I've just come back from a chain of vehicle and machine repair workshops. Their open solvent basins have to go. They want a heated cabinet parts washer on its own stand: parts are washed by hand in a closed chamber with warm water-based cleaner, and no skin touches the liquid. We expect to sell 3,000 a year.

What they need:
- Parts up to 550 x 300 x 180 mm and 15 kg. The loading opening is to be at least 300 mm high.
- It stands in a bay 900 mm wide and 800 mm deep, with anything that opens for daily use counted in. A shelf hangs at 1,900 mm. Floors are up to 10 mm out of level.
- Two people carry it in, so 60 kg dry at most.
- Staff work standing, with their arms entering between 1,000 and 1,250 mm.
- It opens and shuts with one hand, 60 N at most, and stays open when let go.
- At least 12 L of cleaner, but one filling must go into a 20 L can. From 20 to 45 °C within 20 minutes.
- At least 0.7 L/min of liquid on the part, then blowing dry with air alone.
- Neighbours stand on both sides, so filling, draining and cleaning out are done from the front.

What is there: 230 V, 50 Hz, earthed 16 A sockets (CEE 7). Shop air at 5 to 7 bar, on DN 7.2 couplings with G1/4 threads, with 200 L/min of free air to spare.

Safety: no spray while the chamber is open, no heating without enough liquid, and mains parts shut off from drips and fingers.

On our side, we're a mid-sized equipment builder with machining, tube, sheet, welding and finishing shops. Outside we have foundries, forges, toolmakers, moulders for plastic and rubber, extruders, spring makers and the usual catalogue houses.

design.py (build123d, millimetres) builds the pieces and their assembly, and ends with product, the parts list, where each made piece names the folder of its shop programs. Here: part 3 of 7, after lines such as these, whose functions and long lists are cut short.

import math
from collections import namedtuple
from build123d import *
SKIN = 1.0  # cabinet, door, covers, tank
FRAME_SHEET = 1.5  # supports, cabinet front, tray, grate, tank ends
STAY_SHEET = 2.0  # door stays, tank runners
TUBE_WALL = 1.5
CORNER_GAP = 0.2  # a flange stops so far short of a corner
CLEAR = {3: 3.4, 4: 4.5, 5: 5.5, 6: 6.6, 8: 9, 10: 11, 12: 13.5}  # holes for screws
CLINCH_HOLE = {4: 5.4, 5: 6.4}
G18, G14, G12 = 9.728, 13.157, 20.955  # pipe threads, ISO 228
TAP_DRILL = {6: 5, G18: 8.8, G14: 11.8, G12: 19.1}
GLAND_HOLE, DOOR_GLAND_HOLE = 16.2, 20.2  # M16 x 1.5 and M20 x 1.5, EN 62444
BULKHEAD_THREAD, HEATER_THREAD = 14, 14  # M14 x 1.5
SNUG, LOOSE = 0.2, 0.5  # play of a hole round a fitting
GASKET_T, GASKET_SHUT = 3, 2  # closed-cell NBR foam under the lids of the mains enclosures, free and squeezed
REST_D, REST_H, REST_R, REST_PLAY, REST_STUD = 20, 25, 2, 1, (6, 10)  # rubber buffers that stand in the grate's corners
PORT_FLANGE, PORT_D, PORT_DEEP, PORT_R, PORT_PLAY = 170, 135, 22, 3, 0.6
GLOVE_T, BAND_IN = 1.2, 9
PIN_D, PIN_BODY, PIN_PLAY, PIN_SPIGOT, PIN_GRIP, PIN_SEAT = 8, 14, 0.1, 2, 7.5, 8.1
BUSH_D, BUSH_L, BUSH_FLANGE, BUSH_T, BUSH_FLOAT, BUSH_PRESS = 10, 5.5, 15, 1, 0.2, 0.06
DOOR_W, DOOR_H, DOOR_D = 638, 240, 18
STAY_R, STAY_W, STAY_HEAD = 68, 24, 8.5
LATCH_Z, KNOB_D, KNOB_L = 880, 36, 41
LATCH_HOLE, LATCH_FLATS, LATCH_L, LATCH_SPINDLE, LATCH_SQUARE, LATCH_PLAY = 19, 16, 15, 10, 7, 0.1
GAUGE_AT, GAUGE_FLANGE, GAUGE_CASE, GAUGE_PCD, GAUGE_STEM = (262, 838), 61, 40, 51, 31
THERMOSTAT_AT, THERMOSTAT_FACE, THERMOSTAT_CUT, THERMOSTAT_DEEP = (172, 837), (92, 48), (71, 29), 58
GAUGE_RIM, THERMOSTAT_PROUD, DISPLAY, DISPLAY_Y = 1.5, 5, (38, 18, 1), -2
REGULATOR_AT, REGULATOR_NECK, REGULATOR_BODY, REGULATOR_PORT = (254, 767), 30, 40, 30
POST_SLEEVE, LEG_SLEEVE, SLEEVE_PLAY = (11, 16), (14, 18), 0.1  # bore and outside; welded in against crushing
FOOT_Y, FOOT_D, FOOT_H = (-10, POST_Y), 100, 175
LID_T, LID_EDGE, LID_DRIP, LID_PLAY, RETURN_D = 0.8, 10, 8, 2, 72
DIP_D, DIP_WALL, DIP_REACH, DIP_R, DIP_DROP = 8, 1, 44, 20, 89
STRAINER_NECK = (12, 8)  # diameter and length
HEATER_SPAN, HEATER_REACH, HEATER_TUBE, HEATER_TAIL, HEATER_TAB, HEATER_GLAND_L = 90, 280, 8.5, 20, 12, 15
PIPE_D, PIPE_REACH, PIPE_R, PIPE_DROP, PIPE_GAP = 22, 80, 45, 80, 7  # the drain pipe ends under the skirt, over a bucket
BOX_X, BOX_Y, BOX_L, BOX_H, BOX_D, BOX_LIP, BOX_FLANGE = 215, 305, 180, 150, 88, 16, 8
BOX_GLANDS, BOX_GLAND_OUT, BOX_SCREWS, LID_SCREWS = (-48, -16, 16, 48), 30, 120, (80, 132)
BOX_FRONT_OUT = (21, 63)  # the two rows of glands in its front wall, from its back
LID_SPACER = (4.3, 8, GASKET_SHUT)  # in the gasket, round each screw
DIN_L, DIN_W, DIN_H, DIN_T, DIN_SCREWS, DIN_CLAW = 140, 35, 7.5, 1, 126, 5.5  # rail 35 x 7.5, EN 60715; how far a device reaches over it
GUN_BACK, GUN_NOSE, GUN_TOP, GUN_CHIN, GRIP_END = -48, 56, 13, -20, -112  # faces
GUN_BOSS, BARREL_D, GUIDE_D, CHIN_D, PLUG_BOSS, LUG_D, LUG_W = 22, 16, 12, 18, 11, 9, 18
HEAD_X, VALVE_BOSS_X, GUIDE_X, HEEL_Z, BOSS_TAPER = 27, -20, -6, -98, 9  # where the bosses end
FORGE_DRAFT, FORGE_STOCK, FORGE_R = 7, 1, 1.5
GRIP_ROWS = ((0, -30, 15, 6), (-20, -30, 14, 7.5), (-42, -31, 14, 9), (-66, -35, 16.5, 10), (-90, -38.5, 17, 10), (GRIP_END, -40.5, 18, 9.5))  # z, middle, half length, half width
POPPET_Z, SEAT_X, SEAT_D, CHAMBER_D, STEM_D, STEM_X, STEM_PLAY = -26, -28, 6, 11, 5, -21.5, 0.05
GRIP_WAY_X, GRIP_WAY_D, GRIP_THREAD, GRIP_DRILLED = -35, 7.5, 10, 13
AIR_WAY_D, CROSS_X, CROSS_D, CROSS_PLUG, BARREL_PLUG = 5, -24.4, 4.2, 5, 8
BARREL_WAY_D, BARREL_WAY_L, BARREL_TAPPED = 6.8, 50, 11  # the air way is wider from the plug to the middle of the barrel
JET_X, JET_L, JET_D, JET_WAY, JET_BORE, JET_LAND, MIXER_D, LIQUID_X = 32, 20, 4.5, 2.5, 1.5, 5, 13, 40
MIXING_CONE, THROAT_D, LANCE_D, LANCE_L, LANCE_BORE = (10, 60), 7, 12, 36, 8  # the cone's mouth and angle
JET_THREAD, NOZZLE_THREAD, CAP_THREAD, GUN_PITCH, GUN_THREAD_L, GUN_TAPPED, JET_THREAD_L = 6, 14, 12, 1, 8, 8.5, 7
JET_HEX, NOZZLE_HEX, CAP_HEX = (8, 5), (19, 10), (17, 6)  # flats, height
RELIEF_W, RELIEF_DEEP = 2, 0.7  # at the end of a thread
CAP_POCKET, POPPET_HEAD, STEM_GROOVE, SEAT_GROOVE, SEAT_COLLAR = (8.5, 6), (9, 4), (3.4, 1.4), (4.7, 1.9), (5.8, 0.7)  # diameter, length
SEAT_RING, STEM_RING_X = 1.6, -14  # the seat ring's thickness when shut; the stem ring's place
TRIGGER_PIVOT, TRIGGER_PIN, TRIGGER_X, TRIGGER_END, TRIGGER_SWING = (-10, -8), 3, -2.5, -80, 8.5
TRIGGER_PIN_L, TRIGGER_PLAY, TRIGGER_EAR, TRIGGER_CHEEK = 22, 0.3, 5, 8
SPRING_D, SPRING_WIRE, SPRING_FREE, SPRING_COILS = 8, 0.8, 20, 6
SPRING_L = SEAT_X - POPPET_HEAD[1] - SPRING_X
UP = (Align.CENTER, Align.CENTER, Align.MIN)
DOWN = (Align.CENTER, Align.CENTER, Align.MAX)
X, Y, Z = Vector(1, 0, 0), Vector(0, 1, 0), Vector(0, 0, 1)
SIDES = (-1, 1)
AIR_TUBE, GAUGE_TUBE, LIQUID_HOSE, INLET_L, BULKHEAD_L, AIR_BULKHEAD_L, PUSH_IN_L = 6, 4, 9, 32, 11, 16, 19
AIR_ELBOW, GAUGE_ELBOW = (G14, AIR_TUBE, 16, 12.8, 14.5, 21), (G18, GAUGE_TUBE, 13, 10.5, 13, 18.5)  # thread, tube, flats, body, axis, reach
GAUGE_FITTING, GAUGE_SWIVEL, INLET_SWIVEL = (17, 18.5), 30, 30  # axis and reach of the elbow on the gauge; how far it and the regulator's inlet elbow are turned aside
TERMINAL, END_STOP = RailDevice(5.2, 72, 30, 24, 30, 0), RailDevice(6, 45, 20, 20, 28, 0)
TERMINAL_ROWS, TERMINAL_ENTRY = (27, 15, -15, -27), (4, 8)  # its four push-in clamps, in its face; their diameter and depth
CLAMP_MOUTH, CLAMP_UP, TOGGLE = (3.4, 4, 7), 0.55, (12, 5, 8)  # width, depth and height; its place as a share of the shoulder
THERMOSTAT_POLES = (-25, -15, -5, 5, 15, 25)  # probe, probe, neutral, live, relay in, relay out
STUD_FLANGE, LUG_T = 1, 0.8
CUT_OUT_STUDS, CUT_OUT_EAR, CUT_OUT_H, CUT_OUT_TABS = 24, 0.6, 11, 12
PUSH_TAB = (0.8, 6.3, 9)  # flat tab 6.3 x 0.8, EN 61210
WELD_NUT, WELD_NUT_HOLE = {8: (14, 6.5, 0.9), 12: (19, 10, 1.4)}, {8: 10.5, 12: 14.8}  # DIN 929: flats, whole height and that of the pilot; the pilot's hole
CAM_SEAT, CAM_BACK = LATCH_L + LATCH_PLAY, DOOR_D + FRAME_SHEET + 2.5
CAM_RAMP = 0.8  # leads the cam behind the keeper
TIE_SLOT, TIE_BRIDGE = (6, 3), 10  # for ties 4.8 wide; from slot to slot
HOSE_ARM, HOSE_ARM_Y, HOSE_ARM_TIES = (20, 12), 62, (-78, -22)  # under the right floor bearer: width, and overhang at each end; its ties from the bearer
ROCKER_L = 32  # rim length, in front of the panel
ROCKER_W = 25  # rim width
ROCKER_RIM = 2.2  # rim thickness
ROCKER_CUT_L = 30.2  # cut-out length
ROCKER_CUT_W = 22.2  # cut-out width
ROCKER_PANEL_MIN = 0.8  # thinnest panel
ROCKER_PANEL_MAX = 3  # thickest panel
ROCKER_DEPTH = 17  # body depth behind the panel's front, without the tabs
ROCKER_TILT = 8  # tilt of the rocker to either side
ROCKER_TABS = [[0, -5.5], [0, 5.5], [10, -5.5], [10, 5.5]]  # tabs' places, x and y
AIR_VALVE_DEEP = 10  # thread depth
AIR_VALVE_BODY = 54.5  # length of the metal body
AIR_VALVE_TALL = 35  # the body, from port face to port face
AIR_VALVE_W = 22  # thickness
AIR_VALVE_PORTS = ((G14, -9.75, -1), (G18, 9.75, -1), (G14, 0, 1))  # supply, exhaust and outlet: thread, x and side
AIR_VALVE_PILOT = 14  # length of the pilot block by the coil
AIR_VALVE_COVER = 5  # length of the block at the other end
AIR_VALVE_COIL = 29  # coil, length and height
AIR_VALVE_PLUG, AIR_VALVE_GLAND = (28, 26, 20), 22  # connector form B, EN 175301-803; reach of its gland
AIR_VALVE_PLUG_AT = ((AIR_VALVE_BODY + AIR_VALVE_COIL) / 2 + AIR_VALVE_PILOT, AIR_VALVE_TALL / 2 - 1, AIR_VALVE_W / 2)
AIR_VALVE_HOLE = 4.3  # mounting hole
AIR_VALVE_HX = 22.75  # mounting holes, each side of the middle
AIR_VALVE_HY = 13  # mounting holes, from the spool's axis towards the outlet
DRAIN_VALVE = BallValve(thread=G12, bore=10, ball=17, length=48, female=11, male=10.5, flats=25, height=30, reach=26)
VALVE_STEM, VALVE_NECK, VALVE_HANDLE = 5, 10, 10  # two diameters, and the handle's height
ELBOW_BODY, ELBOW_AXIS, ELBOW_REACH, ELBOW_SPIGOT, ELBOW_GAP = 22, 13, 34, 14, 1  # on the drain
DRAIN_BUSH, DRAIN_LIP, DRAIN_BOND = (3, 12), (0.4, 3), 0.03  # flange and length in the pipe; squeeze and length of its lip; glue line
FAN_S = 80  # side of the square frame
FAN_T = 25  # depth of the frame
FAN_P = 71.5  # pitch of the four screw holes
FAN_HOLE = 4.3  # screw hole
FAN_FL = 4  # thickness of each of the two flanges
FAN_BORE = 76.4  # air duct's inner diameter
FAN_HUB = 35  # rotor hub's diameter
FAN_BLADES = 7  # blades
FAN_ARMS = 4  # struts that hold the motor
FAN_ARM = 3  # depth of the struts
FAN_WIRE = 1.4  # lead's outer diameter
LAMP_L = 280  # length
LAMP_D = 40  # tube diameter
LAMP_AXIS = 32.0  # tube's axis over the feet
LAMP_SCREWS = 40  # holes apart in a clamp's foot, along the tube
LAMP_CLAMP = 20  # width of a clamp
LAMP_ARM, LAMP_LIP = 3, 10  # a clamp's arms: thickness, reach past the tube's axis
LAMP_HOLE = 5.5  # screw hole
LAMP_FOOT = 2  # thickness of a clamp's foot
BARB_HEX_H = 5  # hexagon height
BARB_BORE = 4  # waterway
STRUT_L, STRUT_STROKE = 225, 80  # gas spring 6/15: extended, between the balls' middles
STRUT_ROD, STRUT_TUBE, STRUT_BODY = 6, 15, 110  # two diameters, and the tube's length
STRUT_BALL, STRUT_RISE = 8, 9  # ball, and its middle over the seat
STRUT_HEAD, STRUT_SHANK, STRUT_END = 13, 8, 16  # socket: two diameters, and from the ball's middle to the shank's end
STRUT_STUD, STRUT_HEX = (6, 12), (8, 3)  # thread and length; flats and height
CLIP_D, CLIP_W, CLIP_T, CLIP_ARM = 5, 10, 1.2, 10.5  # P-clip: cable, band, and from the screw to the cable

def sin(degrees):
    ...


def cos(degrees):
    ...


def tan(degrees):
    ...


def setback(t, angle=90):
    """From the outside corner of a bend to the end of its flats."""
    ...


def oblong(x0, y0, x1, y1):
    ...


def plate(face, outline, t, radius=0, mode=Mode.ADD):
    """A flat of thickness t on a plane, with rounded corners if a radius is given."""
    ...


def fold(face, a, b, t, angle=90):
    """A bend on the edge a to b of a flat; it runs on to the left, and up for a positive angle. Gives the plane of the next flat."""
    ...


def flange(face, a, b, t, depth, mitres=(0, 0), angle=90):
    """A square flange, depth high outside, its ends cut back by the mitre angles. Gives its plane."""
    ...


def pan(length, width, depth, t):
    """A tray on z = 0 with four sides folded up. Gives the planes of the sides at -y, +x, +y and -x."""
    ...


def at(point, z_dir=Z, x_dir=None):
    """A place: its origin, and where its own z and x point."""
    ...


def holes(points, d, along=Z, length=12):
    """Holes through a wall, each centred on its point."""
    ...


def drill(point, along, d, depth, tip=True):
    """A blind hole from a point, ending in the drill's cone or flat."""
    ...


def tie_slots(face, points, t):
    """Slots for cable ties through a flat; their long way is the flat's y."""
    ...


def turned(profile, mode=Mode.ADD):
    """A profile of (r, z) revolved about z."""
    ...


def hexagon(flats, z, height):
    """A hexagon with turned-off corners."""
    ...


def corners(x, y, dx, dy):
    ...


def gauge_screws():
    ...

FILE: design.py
def make_hose_arm():
    """The air hose's loop to the door hangs from it. Origin: on its underside, below the bearer."""
    (width, over), reach = HOSE_ARM, min(HOSE_ARM_TIES)
    with BuildPart() as bracket:
        with BuildSketch(), Locations((reach / 2, 0)):
            RectangleRounded(2 * over - reach, width, 2 * STAY_SHEET)
        extrude(amount=STAY_SHEET)
        tie_slots(Plane.XY, [(x + s * TIE_BRIDGE / 2, 0) for x in HOSE_ARM_TIES for s in SIDES], STAY_SHEET)
    return bracket.part


def box_glands():
    """(side, height from the middle, way out from the back, hole): in front valve, float, heater and sensor; behind cord, fan and lamp; in front the door cable."""
    near, far = BOX_FRONT_OUT
    small = [*[(-1, z, near) for z in BOX_GLANDS[1:]], (-1, BOX_GLANDS[3], far), *[(1, z, BOX_GLAND_OUT) for z in BOX_GLANDS[1:]]]
    return [*[(*gland, GLAND_HOLE) for gland in small], (-1, BOX_GLANDS[0], far, DOOR_GLAND_HOLE)]


def make_electrics_box():
    """Two lips and two outward flanges carry the lid's gasket; its corners are welded shut and dressed flat. Origin: the middle of its back; x points to the machine's rear and y up."""
    with BuildPart() as box:
        walls, brim, less = pan(BOX_L, BOX_H, BOX_D - 2 * SKIN, SKIN), BOX_D - 4 * SKIN, 4 * SKIN + 2 * CORNER_GAP
        for wall in walls[::2]:
            flange(wall, (0, brim), (BOX_L - less, brim), SKIN, BOX_LIP)
        for wall in walls[1::2]:
            flange(wall, (0, brim), (BOX_H - less, brim), SKIN, BOX_FLANGE + SKIN, angle=-90)
        holes([(x, y, BOX_D) for x, y in corners(0, 0, *LID_SCREWS)], CLINCH_HOLE[4])
        for s, y, out, d in box_glands():
            holes([(s * BOX_L / 2, y, out)], d, X)
        holes([(s * BOX_SCREWS / 2, -BOX_H / 2, BOX_D / 2) for s in SIDES], CLINCH_HOLE[4], Y)
        holes([(s * DIN_SCREWS / 2, 0) for s in SIDES], CLINCH_HOLE[4])
    return box.part


def make_box_lid():
    """Its edges reach over the box's top and ends; the lower one is folded outward, as a drip edge. Origin: the middle of its face; x points down."""
    x, y, g = BOX_H / 2, BOX_L / 2 + BOX_FLANGE, CORNER_GAP
    foot = x - 3 * SKIN
    with BuildPart() as lid:
        plate(Plane.XY, oblong(-x, -y, foot, y), SKIN)
        for a, b in (((foot - g, -y), (g - x, -y)), ((-x, g - y), (-x, y - g)), ((g - x, y), (foot - g, y))):
            flange(Plane.XY, a, b, SKIN, LID_EDGE)
        flange(Plane.XY, (foot, y - g), (foot, g - y), SKIN, LID_EDGE, angle=-90)
        holes(corners(0, 0, *LID_SCREWS[::-1]), CLEAR[4])
    return lid.part


def make_box_gasket():
    with BuildPart() as gasket:
        with BuildSketch():
            RectangleRounded(BOX_L + 2 * BOX_FLANGE, BOX_H - 2 * SKIN, GASKET_T)
            RectangleRounded(BOX_L - 4 * SKIN, BOX_H - 2 * (BOX_LIP + SKIN), GASKET_T, mode=Mode.SUBTRACT)
        extrude(amount=GASKET_T)
        holes(corners(0, 0, *LID_SCREWS), LID_SPACER[1])
    return gasket.part


# ---------------------------------------------------------------- siphon gun
def forged_boss(place, *steps):
    """A round boss along the place's z, through steps of (diameter, height), with draft and a radius on both ends."""
    (first, low), (last, high) = steps[0], steps[-1]
    with BuildPart(mode=Mode.PRIVATE) as boss:
        with BuildSketch(Plane.XZ) as half:
            Polygon((0, low - first / 2 * tan(FORGE_DRAFT)), *[(d / 2, z) for d, z in steps], (0, high + last / 2 * tan(FORGE_DRAFT)), align=None)
            fillet([v for v in half.vertices() if v.X > 0], FORGE_R)
        revolve(axis=Axis.Z)
    add(place * boss.part)


def make_gun_forging():
    """Barrel, valve boss and grip, parted on y = 0, with stock on the faces that are milled."""
    back, heel = GUN_BACK - FORGE_STOCK, GRIP_END - FORGE_STOCK
    butt = [(heel - 2 * FORGE_STOCK, *GRIP_ROWS[-1][1:])]
    with BuildPart() as forging:
        for z, x, half_length, half_width in [*GRIP_ROWS[:-1], *butt]:
            with BuildSketch(Plane((x, 0, z))):
                Ellipse(half_length, half_width)
        loft()
        for s in SIDES:
            split(bisect_by=Plane((0, 0, heel - FORGE_STOCK), X, (0, s * sin(FORGE_DRAFT), cos(FORGE_DRAFT))))
        forged_boss(at((0, 0, 0), X, Z), (BARREL_D, back), (BARREL_D, HEAD_X - BOSS_TAPER), (GUN_BOSS, HEAD_X), (GUN_BOSS, GUN_NOSE + FORGE_STOCK))
        forged_boss(at((0, 0, POPPET_Z), X, Z), (GUN_BOSS, back), (GUN_BOSS, VALVE_BOSS_X), (GUIDE_D, VALVE_BOSS_X + BOSS_TAPER), (GUIDE_D, GUIDE_X))
        forged_boss(Pos(GRIP_WAY_X, 0), (GUN_BOSS, heel), (GUN_BOSS, HEEL_Z), (BARREL_D, HEEL_Z + BOSS_TAPER))
        forged_boss(Pos(LIQUID_X, 0), (CHIN_D, GUN_CHIN - FORGE_STOCK), (CHIN_D, 0))
        forged_boss(Pos(CROSS_X, 0), (PLUG_BOSS, 0), (PLUG_BOSS, GUN_TOP))
        with Locations(*[at((TRIGGER_PIVOT[0], 0, TRIGGER_PIVOT[1]), s * Y) for s in SIDES]):
            Cone(LUG_D / 2 + LUG_W / 2 * tan(FORGE_DRAFT), LUG_D / 2, LUG_W / 2, align=UP)
    return forging.part

def make_gun_body():
    """Air rises through the grip, passes the poppet's seat and the cross drilling, and leaves through the jet."""
    valve, tail, nose, top = (GUN_BACK, 0, POPPET_Z), (GUN_BACK, 0, 0), (GUN_NOSE, 0, 0), (CROSS_X, 0, GUN_TOP + FORGE_STOCK)
    heel, chin = (GRIP_WAY_X, 0, GRIP_END), (LIQUID_X, 0, GUN_CHIN)
    with BuildPart() as body:
        add(make_gun_forging())
        with Locations(at(valve, -X), at(tail, -X), at(nose, X), at(chin, -Z)):
            Cylinder(GUN_BOSS / 2 + 1, 5, align=UP, mode=Mode.SUBTRACT)
        split(bisect_by=Plane.XY.offset(GRIP_END))
        drill(valve, X, CAP_THREAD, GUN_TAPPED, tip=False)  # M12 x 1
        drill(valve, X, CHAMBER_D, SEAT_X - GUN_BACK, tip=False)
        drill(valve, X, SEAT_D, STEM_X - GUN_BACK)
        drill(valve, X, STEM_D, TRIGGER_X - GUN_BACK, tip=False)  # reamed H7
        drill(heel, Z, G14, GRIP_THREAD, tip=False)
        drill(heel, Z, TAP_DRILL[G14], GRIP_DRILLED)
        drill(heel, Z, GRIP_WAY_D, POPPET_Z - GRIP_END, tip=False)
        drill(top, -Z, CROSS_PLUG, GUN_TAPPED, tip=False)
        drill(top, -Z, CROSS_D, top[2] - POPPET_Z, tip=False)
        drill(tail, X, BARREL_PLUG, BARREL_TAPPED, tip=False)
        drill(tail, X, BARREL_WAY_D, BARREL_WAY_L)
        drill(nose, -X, AIR_WAY_D, GUN_NOSE - GUN_BACK, tip=False)
        drill(nose, -X, NOZZLE_THREAD, GUN_TAPPED, tip=False)  # M14 x 1
        drill(nose, -X, MIXER_D, GUN_NOSE - JET_X, tip=False)
        drill((JET_X, 0, 0), -X, JET_THREAD, GUN_TAPPED, tip=False)
        drill(chin, Z, G18, GUN_TAPPED, tip=False)
        drill(chin, Z, TAP_DRILL[G18], -GUN_CHIN, tip=False)
        holes([(TRIGGER_PIVOT[0], 0, TRIGGER_PIVOT[1])], TRIGGER_PIN, Y, GUN_BOSS)
    return body.part


def threaded_end(d, length):
    """Profile of a male thread under a shoulder at z = 0, with its chamfer and relief."""
    r, root = d / 2, d / 2 - RELIEF_DEEP
    return [(0, -length), (root, -length), (r, RELIEF_DEEP - length), (r, -RELIEF_W), (root, -RELIEF_W), (root, 0)]


def make_air_jet():
    """Origin: its shoulder."""
    with BuildPart() as jet:
        turned([*threaded_end(JET_THREAD, JET_THREAD_L), (JET_D / 2, 0), (JET_D / 2, JET_L - 4), (JET_BORE / 2 + 0.5, JET_L), (0, JET_L)])
        hexagon(JET_HEX[0], 0, JET_HEX[1])
        drill((0, 0, -JET_THREAD_L), Z, JET_WAY, JET_THREAD_L + JET_L - JET_LAND)
        holes([(0, 0, JET_L)], JET_BORE)
    return jet.part


def make_nozzle():
    """Mixing cone, throat and lance. Origin: its shoulder."""
    r, end, (mouth, angle) = LANCE_D / 2, NOZZLE_HEX[1] + LANCE_L, MIXING_CONE
    throat = (mouth - THROAT_D) / 2 / tan(angle / 2) - GUN_THREAD_L
    with BuildPart() as nozzle:
        turned([*threaded_end(NOZZLE_THREAD, GUN_THREAD_L), (r, 0), (r, end - 1), (r - 1, end), (0, end)])
        hexagon(NOZZLE_HEX[0], 0, NOZZLE_HEX[1])
        turned([(0, -GUN_THREAD_L), (mouth / 2, -GUN_THREAD_L), (THROAT_D / 2, throat), (THROAT_D / 2, end), (0, end)], Mode.SUBTRACT)
        drill((0, 0, end), -Z, LANCE_BORE, LANCE_L)
    return nozzle.part


def make_poppet():
    """Spring guide, head, groove and collar that keep the seat's O-ring from blowing off, waist and sealed stem. Origin: on the seat."""
    r, tip, land, groove = (STEM_D - STEM_PLAY) / 2, TRIGGER_X - SEAT_X, STEM_X - SEAT_X + 0.5, STEM_RING_X - SEAT_X
    guide, head, back, neck, waist = SPRING_D / 2 - 1, POPPET_HEAD[0] / 2, -POPPET_HEAD[1], SEAT_GROOVE[0] / 2, SEAT_D / 4
    root, half, collar, near = STEM_GROOVE[0] / 2, STEM_GROOVE[1] / 2, SEAT_COLLAR[0] / 2, SEAT_GROOVE[1] - SEAT_RING
    far = near + SEAT_COLLAR[1]
    with BuildPart() as poppet:
        turned([(0, 2 * back), (guide - 0.5, 2 * back), (guide, 2 * back + 0.5), (guide, back), (head, back), (head, -SEAT_RING), (neck, -SEAT_RING),
                (neck, near), (collar, near), (collar, far), (waist, far),
                (waist, land), (r, land), (r, groove - half), (root, groove - half), (root, groove + half), (r, groove + half), (r, tip - 1.5), (r - 1.5, tip), (0, tip)])
    return poppet.part


def make_valve_cap():
    """Origin: its shoulder; the pocket seats the spring."""
    with BuildPart() as cap:
        turned([*threaded_end(CAP_THREAD, GUN_THREAD_L), (0, 0)])
        hexagon(CAP_HEX[0], 0, CAP_HEX[1])
        drill((0, 0, -GUN_THREAD_L), Z, *CAP_POCKET, tip=False)
    return cap.part


def make_poppet_spring():
    return make_ring(SPRING_D - 2 * SPRING_WIRE, SPRING_D, SPRING_L)


def make_trigger():
    """A channel that straddles the lug; its web stops under the barrel, and on the stem's guide. Origin: on the web's face, level with the pivot."""
    t, s = FRAME_SHEET, setback(FRAME_SHEET)
    y, end, pivot = LUG_W / 2 + TRIGGER_PLAY - t, TRIGGER_PIVOT[1] - TRIGGER_END, TRIGGER_X + t - TRIGGER_PIVOT[0]
    ear, edge = pivot + TRIGGER_EAR - s, TRIGGER_CHEEK - s
    with BuildPart() as trigger:
        plate(Plane.XY, oblong(0, 0, end, y), t)
        cheek = fold(Plane.XY, (0, y), (end, y), t)
        with BuildSketch(cheek) as flat:
            Polygon((0, 0), (end, 0), (end, edge), (3 * TRIGGER_EAR, edge), (TRIGGER_EAR, ear), (-TRIGGER_EAR, ear), (-TRIGGER_EAR, s), align=None)
            fillet([v for v in flat.vertices() if v.Y > 0], s)
        extrude(amount=t)
        holes([(0, y, pivot)], TRIGGER_PIN + 0.3, Y)
        mirror(about=Plane.XZ)
    return trigger.part


# ---------------------------------------------------------------- standard parts
def make_ring(bore, outside, t):
    with BuildPart() as ring:
        Cylinder(outside / 2, t, align=UP)
        Cylinder(bore / 2, t, align=UP, mode=Mode.SUBTRACT)
    return ring.part


def shank(d, length):
    turned([(0, 0), (d / 2, 0), (d / 2, 0.5 - length), (d / 2 - 0.5, -length), (0, -length)])


def make_hex_bolt(d, length):  # ISO 4017
    flats, head = {6: (10, 4), 8: (13, 5.3), 10: (16, 6.4), 12: (18, 7.5)}[d]
    with BuildPart() as bolt:
        shank(d, length)
        hexagon(flats, 0, head)
    return bolt.part


def make_pan_screw(d, length):  # ISO 7045
    head, high = {3: (5.6, 2.4), 4: (8, 3.1), 5: (9.5, 3.7)}[d]
    with BuildPart() as screw:
        Cylinder(head / 2, high, align=UP)
        fillet(screw.edges().group_by(Axis.Z)[-1], high / 2)
        shank(d, length)
        with Locations((0, 0, high)), PolarLocations(0, 2, angular_range=180):
            Box(0.9 * d, 0.2 * d, high, mode=Mode.SUBTRACT)
    return screw.part


def socket(flats, z, depth):
    with BuildSketch(Plane.XY.offset(z)) as key:
        RegularPolygon(flats / 2, 6, major_radius=False)
    extrude(key.sketch, amount=-depth, mode=Mode.SUBTRACT)


def make_cap_screw(length):  # ISO 4762 M5
    with BuildPart() as screw:
        Cylinder(STAY_HEAD / 2, 5, align=UP)
        shank(5, length)
        socket(4, 5, 2.75)
    return screw.part


def make_set_screw(d, length):  # ISO 4026
    with BuildPart() as screw:
        shank(d, length)
        socket(d / 2, 0, 2)
    return screw.part


def make_nut(d, flats, height):
    with BuildPart() as nut:
        hexagon(flats, 0, height)
        Cylinder(d / 2, height, align=UP, mode=Mode.SUBTRACT)
    return nut.part


def make_nylon_nut(d):  # ISO 7040
    flats, body, height = {5: (8, 4.7, 6.2), 6: (10, 5.2, 7)}[d]
    with BuildPart() as nut:
        add(make_nut(d, flats, body))
        turned([(d / 2, body), (0.47 * flats, body), (0.4 * flats, height), (d / 2, height)])
    return nut.part


def make_weld_nut(d):  # DIN 929; its pilot centres it in the hole
    flats, height, pilot = WELD_NUT[d]
    with BuildPart() as nut:
        add(make_nut(d, flats, height - pilot))
        turned(oblong(d / 2, -pilot, (WELD_NUT_HOLE[d] - SLEEVE_PLAY) / 2, 0))
    return nut.part


def make_clinch_nut(d):
    body = {4: 7.9, 5: 8.7}[d]
    with BuildPart() as nut:
        turned([(d / 2, -0.9), (CLINCH_HOLE[d] / 2, -0.9), (CLINCH_HOLE[d] / 2, 0), (body / 2, 0), (body / 2, 2), (d / 2, 2)])
    return nut.part


def make_weld_stud(d, length):  # ISO 13918 PT
    with BuildPart() as stud:
        turned([(0, 0), (d / 2 + 0.75, 0), (d / 2 + 0.75, STUD_FLANGE), (d / 2, STUD_FLANGE), (d / 2, length - 0.4), (d / 2 - 0.4, length), (0, length)])
    return stud.part


def make_ring_terminal(reach, barrel, bore):
    with BuildPart() as lug:
        Cylinder(4, LUG_T, align=UP)
        with Locations((5, 0, 0)):
            Box(10, 3.4, LUG_T, align=UP)
        with Locations(at((reach, 0, barrel / 2 + 0.1), -X)):
            Cylinder(barrel / 2, reach / 2, align=UP)
            Cylinder(bore / 2, reach / 2, align=UP, mode=Mode.SUBTRACT)
        holes([(0, 0, 0)], 4.3)
    return lug.part


def make_e_clip(groove, outside, t):  # DIN 6799
    with BuildPart() as clip:
        add(make_ring(groove, outside, t))
        plate(Plane.XY, [(-0.4 * groove, 0), (-0.5 * groove, -outside), (0.5 * groove, -outside), (0.4 * groove, 0)], t, mode=Mode.SUBTRACT)
    return clip.part


def make_o_ring(bore, cord):
    with BuildPart() as ring:
        Torus((bore + cord) / 2, cord / 2)
    return ring.part


def make_trigger_pin():  # coiled spring pin, ISO 8750
    return make_ring(TRIGGER_PIN - 1, TRIGGER_PIN + 0.08, TRIGGER_PIN_L)


def make_pivot_bush():
    r = (BUSH_D + BUSH_PRESS) / 2
    with BuildPart() as bush:
        turned([(PIN_D / 2, BUSH_T), (BUSH_FLANGE / 2, BUSH_T), (BUSH_FLANGE / 2, 0), (r, 0), (r, BUSH_T - BUSH_L), (PIN_D / 2, BUSH_T - BUSH_L)])
    return bush.part


def make_grommet(hole, bore):
    r = hole / 2
    with BuildPart() as grommet:
        turned([(bore / 2, -2), (r, -2), (r + 1, -0.5), (r + 1, 0), (r, 0), (r, SKIN), (r + 2, SKIN), (r + 2, SKIN + 2), (bore / 2, SKIN + 2)])
    return grommet.part


# ---------------------------------------------------------------- bought units
def make_foot():
    """Levelling foot: an M12 stem in a pressed disc with a flat brim and a cone."""
    r = FOOT_D / 2
    with BuildPart() as foot:
        turned([(0, 11), (9, 11), (9, 14), (19, 14), (37, 0), (r, 0), (r, 2.5), (38, 2.5), (20, 16.5), (6, 16.5), (6, FOOT_H - 1), (5, FOOT_H), (0, FOOT_H)])
        hexagon(19, 16.5, 10)
    return foot.part


def make_grate_rest():
    """A rubber buffer with a tapped plate bonded into its foot."""
    d, length = REST_STUD
    with BuildPart() as rest:
        Cylinder(REST_D / 2, REST_H, align=UP)
        fillet(rest.edges().group_by(Axis.Z)[-1], REST_R)
        drill((0, 0, 0), Z, d, length + 1, tip=False)
        drill((0, 0, 0), Z, d + 2, STUD_FLANGE + SNUG, tip=False)
    return rest.part


def make_ball_stud():  # of the gas spring
    with BuildPart() as stud:
        shank(*STRUT_STUD)
        hexagon(STRUT_HEX[0], 0, STRUT_HEX[1])
        Cylinder(STRUT_BALL / 4, STRUT_RISE, align=UP)
        with Locations((0, 0, STRUT_RISE)):
            Sphere(STRUT_BALL / 2)
    return stud.part


def ball_socket(d, length):
    """A gas spring's socket on a stud at the origin, and the tube or rod that runs from it along x."""
    with Locations((0, 0, STRUT_RISE - 0.3 * STRUT_BALL)):
        Cylinder(STRUT_HEAD / 2, STRUT_BALL, align=UP)
    for start, across, reach in ((0, STRUT_SHANK, STRUT_END), (STRUT_END, d, length)):
        with Locations(at((start, 0, STRUT_RISE), X)):
            Cylinder(across / 2, reach, align=UP)
    with Locations((0, 0, STRUT_RISE)):
        Sphere(STRUT_BALL / 2 + 0.1, mode=Mode.SUBTRACT)
        Cylinder(0.4 * STRUT_BALL, STRUT_BALL, align=DOWN, mode=Mode.SUBTRACT)


def make_gas_spring_tube():
    with BuildPart() as tube:
        ball_socket(STRUT_TUBE, STRUT_BODY)
        fillet(tube.edges().filter_by(GeomType.CIRCLE).group_by(SortBy.RADIUS)[-1], 2)
        drill((STRUT_END + STRUT_BODY, 0, STRUT_RISE), -X, STRUT_ROD + SNUG, STRUT_BODY - 6, tip=False)
    return tube.part


def make_gas_spring_rod():
    with BuildPart() as rod:
        ball_socket(STRUT_ROD, STRUT_L - STRUT_STROKE - 2 * STRUT_END - 8)
    return rod.part


def make_glove_band():  # worm drive clip
    r = PORT_D / 2 + GLOVE_T - 0.2
    with BuildPart() as band:
        add(make_ring(2 * r, 2 * r + 1.4, 9))
        with Locations((0, r + 4.2, 0)):
            Box(16, 8, 9, align=UP)
        with Locations(at((8, r + 4.5, 4.5), X)):
            Cylinder(3.5, 6, align=UP)
    return band.part


# The units on the door have their origin on its face, z toward the user and y up.
def make_latch_housing():
    with BuildPart() as housing:
        with BuildSketch():
            Circle(LATCH_HOLE / 2)
            Rectangle(LATCH_FLATS, LATCH_HOLE, mode=Mode.INTERSECT)
        extrude(amount=-LATCH_L)
        turned([(0, 0), (14, 0), (14, 2), (12, 4), (0, 4)])
        holes([(0, 0, 0)], LATCH_SPINDLE + LATCH_PLAY, Z, 2 * LATCH_L)
    return housing.part


def make_latch_knob():
    with BuildPart() as knob:
        turned([(0, -CAM_SEAT), (LATCH_SPINDLE / 2, -CAM_SEAT), (LATCH_SPINDLE / 2, 4.1), (10, 4.1), (10, 14), (0, 14)])
        with Locations((0, 0, KNOB_L - KNOB_D / 2)):
            Sphere(KNOB_D / 2)
        with Locations((0, 0, -CAM_SEAT)):
            Box(LATCH_SQUARE, LATCH_SQUARE, CAM_BACK - CAM_SEAT - 2 * LATCH_PLAY, align=DOWN)
        drill((0, 0, -CAM_BACK), Z, 4, 12)
    return knob.part


def make_latch_cam():
    with BuildPart() as cam:
        with BuildSketch(Plane.XY.offset(-CAM_BACK)):
            with Locations((0, 5.5)):
                SlotOverall(27, 16, rotation=90)
        extrude(amount=CAM_BACK - DOOR_D - FRAME_SHEET)
        chamfer(cam.edges().group_by(Axis.Z)[-1], CAM_RAMP)
        with Locations((0, 0, -CAM_SEAT)):
            Cylinder(LATCH_SQUARE, CAM_BACK - CAM_SEAT, align=DOWN)
            Box(LATCH_SQUARE + LATCH_PLAY / 2, LATCH_SQUARE + LATCH_PLAY / 2, CAM_BACK, align=DOWN, mode=Mode.SUBTRACT)
    return cam.part


def make_gauge_case():
    with BuildPart() as case:
        turned([(0, -39), (G18 / 2, -39), (G18 / 2, -30), (6, -30), (6, -24), (GAUGE_CASE / 2, -24), (GAUGE_CASE / 2, 0), (GAUGE_FLANGE / 2, 0), (GAUGE_FLANGE / 2, 0.8),
                (GAUGE_FLANGE / 2 - 1, GAUGE_RIM), (22, GAUGE_RIM), (21, 6), (19, 6), (19, 0), (0, 0)])
        holes(gauge_screws(), 3.6)
        drill((0, 0, -39), Z, 2, 10)
    return case.part


def make_gauge_dial():
    with BuildPart() as dial:
        add(make_ring(1.3, 38, 1))
        with Locations((0, 0, 1)), PolarLocations(15.5, 11, -45, 270, endpoint=True):
            Box(4, 0.6, 0.6, mode=Mode.SUBTRACT)
    return dial.part


def make_gauge_pointer():
    with BuildPart() as pointer:
        turned([(0, 0), (0.6, 0), (0.6, 1.4), (2, 1.4), (2, 2.8), (0, 2.8)])
        plate(Plane((0, 0, 2), (-1, -1, 0), Z), [(-6, -1), (15, -0.3), (15, 0.3), (-6, 1)], 0.5)
    return pointer.part


def make_gauge_glass():
    with BuildPart() as glass:
        with Locations((0, 0, 4.5)):
            Cylinder(19, 1.2, align=UP)
    return glass.part


def make_thermostat_case():
    (length, high), (w, h) = THERMOSTAT_FACE, THERMOSTAT_CUT
    with BuildPart() as case:
        with BuildSketch() as face:
            Circle(length / 2)
            Rectangle(length, high, mode=Mode.INTERSECT)
            fillet([v for v in face.vertices() if abs(v.Y) > high / 4], 12)
        extrude(amount=THERMOSTAT_PROUD)
        chamfer(case.edges().group_by(Axis.Z)[-1], 1)
        Box(w - 0.4, h - 0.4, THERMOSTAT_DEEP, align=DOWN)
        with Locations((0, DISPLAY_Y, THERMOSTAT_PROUD)):
            Box(*DISPLAY, align=DOWN, mode=Mode.SUBTRACT)
        for x in THERMOSTAT_POLES:
            drill((x, 0, -THERMOSTAT_DEEP), Z, 4, 6, tip=False)
    return case.part


def make_thermostat_display():
    with BuildPart() as display:
        with Locations((0, DISPLAY_Y, THERMOSTAT_PROUD)):
            Box(*DISPLAY, align=DOWN)
    return display.part


def make_thermostat_key():
    with BuildPart() as key:
        Cylinder(4.5, 1.2, align=UP)
        fillet(key.edges().group_by(Axis.Z)[-1], 0.6)
    return key.part


def make_thermostat_clip():
    """A ratchet frame, pushed along the case against the back of the door."""
    w, h = THERMOSTAT_CUT
    with BuildPart() as clip:
        with Locations((0, 0, -SKIN)):
            Box(w + 7, h + 7, 8, align=DOWN)
            Box(w - 0.4, h - 0.4, 8, align=DOWN, mode=Mode.SUBTRACT)
    return clip.part


def make_switch_cap():
    """Clear splash cap over a rocker's rim."""
    with BuildPart() as cap:
        Box(ROCKER_L + 2, ROCKER_W + 2, 9, align=UP)
        fillet([*cap.edges().filter_by(Axis.Z), *cap.edges().group_by(Axis.Z)[-1]], 1.5)
        Box(ROCKER_L, ROCKER_W, 8.2, align=UP, mode=Mode.SUBTRACT)
    return cap.part


def make_regulator_body():
    half = REGULATOR_BODY / 2
    with BuildPart() as body:
        turned([(0, -14), (18, -14), (18, -SKIN), (REGULATOR_NECK / 2, -SKIN), (REGULATOR_NECK / 2, 9), (0, 9)])
        with Locations((0, 0, -REGULATOR_PORT)):
            Box(REGULATOR_BODY, REGULATOR_BODY, 2 * (REGULATOR_PORT - 14))
        for s in SIDES:
            drill((s * half, 0, -REGULATOR_PORT), -s * X, G14, 9, tip=False)
        drill((0, half, -REGULATOR_PORT), -Y, G18, 8, tip=False)
        holes([(0, 0, -REGULATOR_PORT)], 5, X, REGULATOR_BODY)
        drill((0, half, -REGULATOR_PORT), -Y, 2, half, tip=False)
        drill((0, 0, 9), -Z, 10.1, 16, tip=False)
    return body.part


def make_regulator_knob():
    with BuildPart() as knob:
        turned([(0, -6), (5, -6), (5, 9.1), (14, 9.1), (13, 33), (11.5, 35), (0, 35)])
        with Locations((0, 0, 15)), PolarLocations(14.3, 12):
            Cylinder(1.8, 21, align=UP, mode=Mode.SUBTRACT)
    return knob.part


def make_regulator_nut():
    with BuildPart() as nut:
        add(make_ring(REGULATOR_NECK, 39, 8))
        with PolarLocations(20.3, 16):
            Cylinder(1.6, 8, align=UP, mode=Mode.SUBTRACT)
    return nut.part


def make_push_in_elbow(thread, tube, flats, body, axis, reach):
    """The thread points to -z and the tube goes in from +x."""
    with BuildPart() as elbow:
        shank(thread, 7)
        hexagon(flats, 0, 5.5)
        Cylinder(body / 2, axis + body / 2, align=UP)
        with Locations(at((0, 0, axis), X)):
            Cylinder(body / 2 - 0.3, reach - 2.5, align=UP)
            Cylinder(tube / 2 + 1.5, reach, align=UP)
        drill((0, 0, -7), Z, tube - 1.6, axis + 7)
        drill((reach, 0, axis), -X, tube - 2, reach, tip=False)
        drill((reach, 0, axis), -X, tube + 0.1, reach - 4, tip=False)
    return elbow.part


def make_grip_fitting():
    with BuildPart() as fitting:
        shank(G14, 7)
        hexagon(16, 0, 5.5)
        turned([(0, 0), (5.9, 0), (5.9, 16.5), (4.5, 16.5), (4.5, PUSH_IN_L), (0, PUSH_IN_L)])
        holes([(0, 0, 0)], 4.5, Z, 40)
        drill((0, 0, PUSH_IN_L), -Z, AIR_TUBE + 0.1, 17, tip=False)
    return fitting.part


def make_gauge_fitting():
    """A swivelling elbow on the gauge's stem; the tube goes in from +x."""
    (_, tube, flats, body, *_), (axis, reach) = GAUGE_ELBOW, GAUGE_FITTING
    with BuildPart() as fitting:
        hexagon(flats, 0, 11)
        Cylinder(body / 2, axis + body / 2, align=UP)
        with Locations(at((0, 0, axis), X)):
            Cylinder(body / 2 - 0.3, reach - 2.5, align=UP)
            Cylinder(tube / 2 + 1.5, reach, align=UP)
        drill((0, 0, 0), Z, G18, 8, tip=False)
        drill((0, 0, 0), Z, tube - 1.6, axis)
        drill((reach, 0, axis), -X, tube - 2, reach, tip=False)
        drill((reach, 0, axis), -X, tube + 0.1, reach - 4, tip=False)
    return fitting.part


def make_air_bulkhead():
    with BuildPart() as union:
        shank(BULKHEAD_THREAD, AIR_BULKHEAD_L)
        hexagon(19, 0, 5)
        turned([(0, -PUSH_IN_L), (4.5, -PUSH_IN_L), (4.5, 0), (6, 0), (6, 16), (4.5, 16), (4.5, PUSH_IN_L), (0, PUSH_IN_L)])
        holes([(0, 0, 0)], 4.5, Z, 40)
        for s in SIDES:
            drill((0, 0, PUSH_IN_L * s), -s * Z, AIR_TUBE + 0.1, 17, tip=False)
    return union.part


def make_liquid_bulkhead():
    with BuildPart() as union:
        shank(BULKHEAD_THREAD, BULKHEAD_L)
        hexagon(19, 0, BARB_HEX_H)
        hose_tail(BARB_HEX_H)
        hose_tail(BULKHEAD_L, -Z)
        holes([(0, 0, 0)], BARB_BORE, Z, 70)
    return union.part


def make_air_inlet():
    """Extension from the valve's supply port to a G1/4 port, ISO 228, under the machine."""
    with BuildPart() as inlet:
        shank(G14, 9)
        hexagon(19, 0, 12)
        with Locations((0, 0, 12)):
            Cylinder(10, INLET_L - 12, align=UP)
        drill((0, 0, INLET_L), -Z, G14, 13, tip=False)
        holes([(0, 0, 0)], 7.5, Z, 2 * INLET_L)
    return inlet.part


def make_quick_plug():  # European profile, DN 7.2
    with BuildPart() as plug:
        shank(G14, 9)
        hexagon(17, 0, 5)
        turned([(0, 0), (6, 0), (6, 11), (4.7, 12), (4.7, 14.5), (6, 15.5), (6, 18), (5, 19), (5, 25), (0, 25)])
        holes([(0, 0, 0)], 7.2, Z, 60)
    return plug.part


def make_silencer():
    with BuildPart() as silencer:
        shank(G18, 6)
        hexagon(12, 0, 4)
        turned([(0, 4), (5, 4), (3.5, 17), (0, 17)])
        drill((0, 0, -6), Z, 5, 16)
    return silencer.part


def make_drain_elbow():
    """Its spigot slides into the drain pipe as the tank is pushed home."""
    half = ELBOW_BODY / 2
    with BuildPart() as elbow:
        shank(G12, DRAIN_VALVE.female)
        Box(ELBOW_BODY, ELBOW_BODY, ELBOW_AXIS + half, align=UP)
        with Locations(at((0, 0, ELBOW_AXIS), X)):
            Cylinder(ELBOW_SPIGOT / 2, ELBOW_REACH, align=UP)
        chamfer(elbow.edges().sort_by(Axis.X)[-1], 1)
        drill((0, 0, -DRAIN_VALVE.female), Z, DRAIN_VALVE.bore + 1, DRAIN_VALVE.female + ELBOW_AXIS + 4)
        drill((ELBOW_REACH, 0, ELBOW_AXIS), -X, DRAIN_VALVE.bore, ELBOW_REACH, tip=False)
    return elbow.part


def make_drain_bush():
    """Origin: on the pipe's mouth; z points into the pipe."""
    (rim, length), (grip, lip) = DRAIN_BUSH, DRAIN_LIP
    bore, relief, outside = ELBOW_SPIGOT / 2 - grip, ELBOW_SPIGOT / 2 + grip, PIPE_D / 2 - TUBE_WALL - DRAIN_BOND
    with BuildPart() as bush:
        turned([(bore + rim * tan(30), -rim), (PIPE_D / 2, -rim), (PIPE_D / 2, 0), (outside, 0), (outside, length), (relief, length), (relief, lip + 2 * grip), (bore, lip), (bore, 0)])
    return bush.part


def make_strainer():
    """A slotted thimble whose soft neck is pushed over the dip tube. Origin: the tube's end."""
    neck, r, length = DIP_D / 2 - 0.25, STRAINER_NECK[0] / 2, STRAINER_NECK[1]
    with BuildPart() as strainer:
        turned([(neck, length), (r, length), (r, 0), (10, -2), (10, -24), (0, -24), (0, -23), (9, -23), (9, -3), (3, -1), (3, 0), (neck, 0)])
        with Locations((0, 0, -13)), PolarLocations(9.5, 16):
            Box(3, 0.8, 16, mode=Mode.SUBTRACT)
    return strainer.part


def make_heater():
    """A sheathed element bent to an M, with two glands. Origin: between the glands' seats; z points into the liquid."""
    x, r = HEATER_SPAN / 2, HEATER_SPAN / 6
    far, near = HEATER_REACH - r - HEATER_TUBE / 2, 3 * r
    with BuildPart() as heater:
        for s in SIDES:
            with Locations((s * x, 0, -HEATER_TAIL)):
                Cylinder(HEATER_TUBE / 2, far + HEATER_TAIL, align=UP)
                Box(*PUSH_TAB[:2], HEATER_TAB, align=DOWN)
            with Locations((s * r, 0, near)):
                Cylinder(HEATER_TUBE / 2, far - near, align=UP)
            with Locations((s * x, 0, 0)):
                Cylinder(HEATER_THREAD / 2, HEATER_GLAND_L, align=DOWN)
                add(make_nut(6, 24, 5))
        for middle, z, way in ((-2 * r, far, -Y), (2 * r, far, -Y), (0, near, Y)):
            with BuildSketch(Plane.XY.offset(z)), Locations((middle + r, 0)):
                Circle(HEATER_TUBE / 2)
            revolve(axis=Axis((middle, 0, z), way), revolution_arc=180)
    return heater.part


def make_cut_out():
    """Snap disc switch; its ears lie on the flanges of two weld studs."""
    with BuildPart() as switch:
        turned([(0, 0), (8.5, 0), (8.5, 2.1), (7.5, 2.1), (7.5, CUT_OUT_H), (0, CUT_OUT_H)])
        with BuildSketch(Plane.XY.offset(STUD_FLANGE)):
            SlotOverall(32, 8)
        extrude(amount=CUT_OUT_EAR)
        holes([(s * CUT_OUT_STUDS / 2, 0) for s in SIDES], CLEAR[3])
        with Locations(*[(s * CUT_OUT_TABS / 2, 0, CUT_OUT_H) for s in SIDES]):
            Box(*PUSH_TAB, align=UP)
    return switch.part


def make_din_rail():
    web = 27 / 2
    half = [(web, 0), (web, DIN_H - DIN_T), (DIN_W / 2, DIN_H - DIN_T), (DIN_W / 2, DIN_H), (web - DIN_T, DIN_H), (web - DIN_T, DIN_T)]
    with BuildPart() as rail:
        plate(Plane.YZ.offset(-DIN_L / 2), half + [(-y, z) for y, z in half[::-1]], DIN_L)
        holes([(s * DIN_SCREWS / 2, 0) for s in SIDES], CLEAR[4])
    return rail.part


def clamp_at(device, side, k):
    """The floor of a rail device's k-th terminal mouth, at +y or at -y."""
    return ((k + 0.5) / device.poles - 0.5) * device.width, side * (device.height / 2 - CLAMP_MOUTH[1]), CLAMP_UP * device.shoulder + DIN_CLAW


def make_rail_device(device):
    """A module for the 35 mm rail; each terminal has a mouth for the wire and a well for its screw."""
    with BuildPart() as module:
        Box(device.width, device.height, device.shoulder + DIN_CLAW, align=UP)
        Box(device.width, device.nose, device.depth + DIN_CLAW, align=UP)
        Box(device.width, DIN_W - DIN_T, DIN_CLAW, align=UP, mode=Mode.SUBTRACT)
        with Locations((0, 0, DIN_CLAW)):
            Box(device.width, DIN_W + 0.1, DIN_T + 0.1, align=DOWN, mode=Mode.SUBTRACT)
        for s in SIDES:
            for k in range(device.poles):
                x, y, z = clamp_at(device, s, k)
                with Locations((x, y + s * CLAMP_MOUTH[1] / 2, z)):
                    Box(*CLAMP_MOUTH, mode=Mode.SUBTRACT)
                holes([(x, y - s * CLAMP_MOUTH[1] / 2, device.shoulder + DIN_CLAW)], CLAMP_MOUTH[0])
    return module.part


def make_terminal():
    """One potential, with a push-in clamp of its own for each of four wires."""
    with BuildPart() as block:
        add(make_rail_device(TERMINAL))
        for y in TERMINAL_ROWS:
            drill((0, y, TERMINAL.depth + DIN_CLAW), -Z, *TERMINAL_ENTRY, tip=False)
    return block.part


def make_breaker_toggle():
    with BuildPart() as toggle:
        Box(*TOGGLE, align=UP)
        fillet(toggle.edges().filter_by(Axis.X).group_by(Axis.Z)[-1], 2)
    return toggle.part


def make_rocker_housing():
    with BuildPart() as housing:
        with Locations((0, 0, ROCKER_RIM / 2)):
            Box(ROCKER_L, ROCKER_W, ROCKER_RIM)
        fillet(housing.edges().filter_by(Axis.Z), 1)
        chamfer(housing.faces().sort_by(Axis.Z)[-1].edges(), 0.5)
        with Locations((0, 0, -ROCKER_DEPTH / 2)):
            Box(ROCKER_CUT_L - 0.3, ROCKER_CUT_W - 0.3, ROCKER_DEPTH)
        with BuildSketch(Plane.XZ):  # snap wedges at both ends; their slopes take every panel thickness
            end = ROCKER_CUT_L / 2
            Polygon((end - 0.2, -ROCKER_PANEL_MIN), (end + 0.1, -ROCKER_PANEL_MIN), (end + 0.6, -ROCKER_PANEL_MAX), (end - 0.2, -ROCKER_DEPTH * 0.65), align=None)
            mirror(about=Plane.YZ)
        extrude(amount=ROCKER_CUT_W * 0.22, both=True)
        with Locations((0, 0, -2.5 - ROCKER_L / 10)):  # well for the rocker
            Box(ROCKER_CUT_L - 2.3, ROCKER_CUT_W - 1.7, ROCKER_L, align=UP, mode=Mode.SUBTRACT)
        with Locations(Location((0, 0, ROCKER_RIM / 2), (90, 0, 0))):
            Cylinder(0.65, ROCKER_CUT_W - 0.8, mode=Mode.SUBTRACT)  # the rocker's pivots snap in here
        with Locations(*[(x, y, -ROCKER_DEPTH) for x, y in ROCKER_TABS]):
            Box(*PUSH_TAB, align=DOWN)
        holes([(x, y, -ROCKER_DEPTH - 0.6 * PUSH_TAB[2]) for x, y in ROCKER_TABS], 1.7, X, 2)
    return housing.part


def make_rocker():
    r, slope = ROCKER_CUT_L / 2 - 1.3, math.tan(math.radians(ROCKER_TILT))
    top = ROCKER_RIM / 2 + 0.3  # height of the V's bottom above the pivot
    with BuildPart() as level:
        with BuildSketch(Plane.XZ):
            Circle(r)
            Polygon((0, top), (r, top + r * slope), (r, -2), (-r, -2), (-r, top + r * slope), align=None, mode=Mode.INTERSECT)
        extrude(amount=ROCKER_CUT_W / 2 - 1, both=True)
        with Locations(Location((0, 0, 0), (90, 0, 0))):
            Cylinder(0.6, ROCKER_CUT_W - 0.9)
        with BuildSketch(Plane(Location((0.55 * r, 0, top + 0.55 * r * slope), (0, -ROCKER_TILT, 0)))):
            Rectangle(r * 0.4, 0.6)  # I: on
        extrude(amount=-0.2, mode=Mode.SUBTRACT)
        with BuildSketch(Plane(Location((-0.55 * r, 0, top + 0.55 * r * slope), (0, ROCKER_TILT, 0)))):
            Circle(r * 0.2)  # O: off
            Circle(r * 0.2 - 0.5, mode=Mode.SUBTRACT)
        extrude(amount=-0.2, mode=Mode.SUBTRACT)
    with BuildPart() as rocker:
        with Locations(Location((0, 0, ROCKER_RIM / 2), (0, -ROCKER_TILT, 0))):
            add(level.part)
    return rocker.part


def make_air_valve_body():
    with BuildPart() as body:
        Box(AIR_VALVE_BODY, AIR_VALVE_TALL, AIR_VALVE_W, align=UP)
        fillet(body.edges().filter_by(Axis.X), 1)
        holes([(s * AIR_VALVE_HX, AIR_VALVE_HY) for s in SIDES], AIR_VALVE_HOLE, Z, 2 * AIR_VALVE_W)
        for d, x, s in AIR_VALVE_PORTS:
            drill((x, s * AIR_VALVE_TALL / 2, AIR_VALVE_W / 2), -s * Y, d, AIR_VALVE_DEEP, tip=False)
    return body.part

def make_air_valve_ends():
    with BuildPart() as ends:
        for side, long in ((1, AIR_VALVE_PILOT), (-1, AIR_VALVE_COVER)):
            with Locations((side * (AIR_VALVE_BODY + long) / 2, 0, AIR_VALVE_W / 2)):
                Box(long, AIR_VALVE_TALL - 1, AIR_VALVE_W - 0.6)
        fillet(ends.edges().filter_by(Axis.X), 1)
        with Locations(at(((AIR_VALVE_BODY + AIR_VALVE_PILOT) / 2, AIR_VALVE_TALL / 2 - 0.5, AIR_VALVE_W / 2), Y)):  # the button that switches the valve by hand
            Cylinder(3.2, 4, mode=Mode.SUBTRACT)
            Cylinder(2.5, 4)
    return ends.part


def make_air_valve_coil():
    (x, top, middle), side = AIR_VALVE_PLUG_AT, AIR_VALVE_COIL
    with BuildPart() as coil:
        with Locations((x, top - side / 2, middle)):
            Box(side, side, AIR_VALVE_W - 0.4)
        chamfer(coil.edges().filter_by(Axis.Y), 0.8)
        with Locations(at((x + side / 2, top - side / 2, middle), X)):
            Cylinder(7.5, 4, align=UP)  # the nut that holds the coil
    return coil.part


def make_valve_plug():
    """Origin: on the coil; y points up, and the cable leaves along -z through its gland."""
    length, height, width = AIR_VALVE_PLUG
    with BuildPart() as plug:
        Box(length, height, width, align=(Align.CENTER, Align.MIN, Align.CENTER))
        chamfer(plug.edges().filter_by(Axis.Y), 1.5)
        with Locations((0, height / 2, 0)):
            Cylinder(width / 2 - 2, AIR_VALVE_GLAND, align=DOWN)
            Cylinder(CLIP_D / 2, AIR_VALVE_GLAND, align=DOWN, mode=Mode.SUBTRACT)
        holes([(0, height, 0)], 5, Y, 3)  # its screw, sunk
    return plug.part


def make_ball_valve(valve):
    """Male end at -x, female end at +x, stem along z."""
    half, shoulder = valve.length / 2, valve.male - valve.length / 2
    with BuildPart() as pipe:
        turned([(0, -half), (valve.thread / 2 - 1, -half), (valve.thread / 2, 1 - half), (valve.thread / 2, shoulder), (valve.flats / 2 - 0.5, shoulder),
                (valve.flats / 2 - 0.5, half), (0, half)])
        hexagon(valve.flats, shoulder, 5)
        hexagon(valve.flats, half - valve.female, valve.female)
        drill((0, 0, half), -Z, valve.thread, valve.female, tip=False)
        holes([(0, 0, 0)], valve.bore, Z, valve.length)
    with BuildPart() as body:
        add(at((0, 0, 0), X) * pipe.part)
        with Locations((0, 0, valve.ball / 2)):
            Cylinder(VALVE_NECK / 2, valve.height - VALVE_HANDLE - valve.ball / 2 - 0.3, align=UP)
        Sphere(valve.ball / 2 + 0.1, mode=Mode.SUBTRACT)
        drill((0, 0, 0), Z, VALVE_STEM + 0.2, valve.height, tip=False)
    return body.part


def make_valve_handle(valve):
    with BuildPart() as handle:
        Sphere(valve.ball / 2)
        Cylinder(VALVE_STEM / 2, valve.height - VALVE_HANDLE, align=UP)
        holes([(0, 0, 0)], valve.bore, X, valve.length)
        with BuildSketch(Plane.XY.offset(valve.height)):
            Circle(VALVE_NECK / 2)
            SlotOverall(valve.reach, 5.5)
        extrude(amount=-VALVE_HANDLE)
        fillet(handle.edges().group_by(Axis.Z)[-1], 0.8)
        with Locations((0, 0, valve.height - 1)):  # round the screw that holds it on the stem
            add(make_ring(4, 4.4, 1), mode=Mode.SUBTRACT)
    return handle.part


def make_fan_frame():
    with BuildPart() as frame:
        with BuildSketch(Plane.XY, Plane.XY.offset(FAN_T - FAN_FL)):
            RectangleRounded(FAN_S, FAN_S, (FAN_S - FAN_P) * 0.42)
        extrude(amount=FAN_FL)
        with Locations((0, 0, FAN_T / 2)):
            Cylinder(FAN_S / 2 - 0.2, FAN_T)
            Cylinder(FAN_BORE / 2, FAN_T, mode=Mode.SUBTRACT)
        with Locations((0, 0, FAN_ARM / 2)):
            Cylinder(FAN_HUB / 2, FAN_ARM)  # motor's base, with the circuit board inside
        reach = (FAN_BORE + 1 - FAN_HUB) / 2 + 1
        for k in range(FAN_ARMS):
            with Locations(Location((0, 0, 0), (0, 0, 360 / FAN_ARMS * k - 90)) * Location((FAN_HUB / 2 - 1 + reach / 2, 0, FAN_ARM / 2))):
                Box(reach, 2 * FAN_WIRE + 1.4, FAN_ARM)
        with Locations(*[(x, y, FAN_T / 2) for x in (-FAN_P / 2, FAN_P / 2) for y in (-FAN_P / 2, FAN_P / 2)]):
            Cylinder(FAN_HOLE / 2, FAN_T, mode=Mode.SUBTRACT)
        with Locations((0, -FAN_HUB / 2 + 1 - FAN_S / 2, FAN_WIRE / 2)):
            Box(2 * FAN_WIRE + 0.1, FAN_S, FAN_WIRE + 0.1, mode=Mode.SUBTRACT)  # the leads' channel, out through the flange
    return frame.part


def make_fan_rotor():
    low, high = FAN_ARM + 0.4, FAN_T - 0.5
    tall, tip = high - low - 0.8, FAN_BORE / 2 - 0.012 * FAN_S - 0.1
    with BuildPart() as blade:
        for r, lean in ((FAN_HUB / 2 - 0.6, 48), (tip + 2, 28)):
            c, s = math.cos(math.radians(lean)), math.sin(math.radians(lean))
            half = tall / s / 2 * 0.94
            with BuildSketch(Plane((r, 0, (low + high) / 2), (0, c, s), (1, 0, 0))):
                with BuildLine():
                    ThreePointArc((-half, 0), (0, half * 0.14 + 0.5 + FAN_S / 150), (half, 0))
                    ThreePointArc((half, 0), (0, half * 0.14), (-half, 0))
                make_face()
        loft()
        with Locations((0, 0, (low + high) / 2)):
            Cylinder(tip, high - low, mode=Mode.INTERSECT)
    with BuildPart() as rotor:
        with Locations((0, 0, (low + high) / 2)):
            Cylinder(FAN_HUB / 2, high - low)
        fillet(rotor.edges().group_by(Axis.Z)[-1], FAN_HUB * 0.04)
        for k in range(FAN_BLADES):
            add(blade.part.rotate(Axis.Z, 360 / FAN_BLADES * k))
    return rotor.part


def make_lamp_hoop():
    """A spring clip on a foot; the lamp snaps in from the front."""
    with BuildPart() as hoop:
        Box(LAMP_SCREWS + 3 * LAMP_HOLE, LAMP_CLAMP, LAMP_FOOT, align=UP)
        Box(LAMP_CLAMP, LAMP_CLAMP, LAMP_AXIS - 0.4 * LAMP_D, align=UP)
        with Locations(at((0, 0, LAMP_AXIS), X)):
            Cylinder(LAMP_D / 2 + LAMP_ARM, LAMP_CLAMP)
            Cylinder(LAMP_D / 2, LAMP_CLAMP, mode=Mode.SUBTRACT)
        with Locations((0, 0, LAMP_AXIS + LAMP_LIP)):
            Box(LAMP_CLAMP, 2 * LAMP_D, LAMP_D, align=UP, mode=Mode.SUBTRACT)
        holes([(s * LAMP_SCREWS / 2, 0) for s in SIDES], LAMP_HOLE)
    return hoop.part


def make_lamp_tube():
    with BuildPart() as tube:
        with Locations(Location((0, 0, LAMP_AXIS), (0, 90, 0))):
            Cylinder(LAMP_D / 2, LAMP_L - 50)
            Cylinder(LAMP_D / 2 - 4, LAMP_L - 50, mode=Mode.SUBTRACT)
    return tube.part


def make_lamp_ends():
    with BuildPart() as ends:
        with Locations(*[Location((x, 0, LAMP_AXIS), (0, 90, 0)) for x in (12.5 - LAMP_L / 2, LAMP_L / 2 - 12.5)]):
            Cylinder(LAMP_D / 2, 25)
        with Locations((0, 0, LAMP_AXIS)):
            Box(LAMP_L - 40, LAMP_D * 0.55, 3)  # the LED strip
    return ends.part
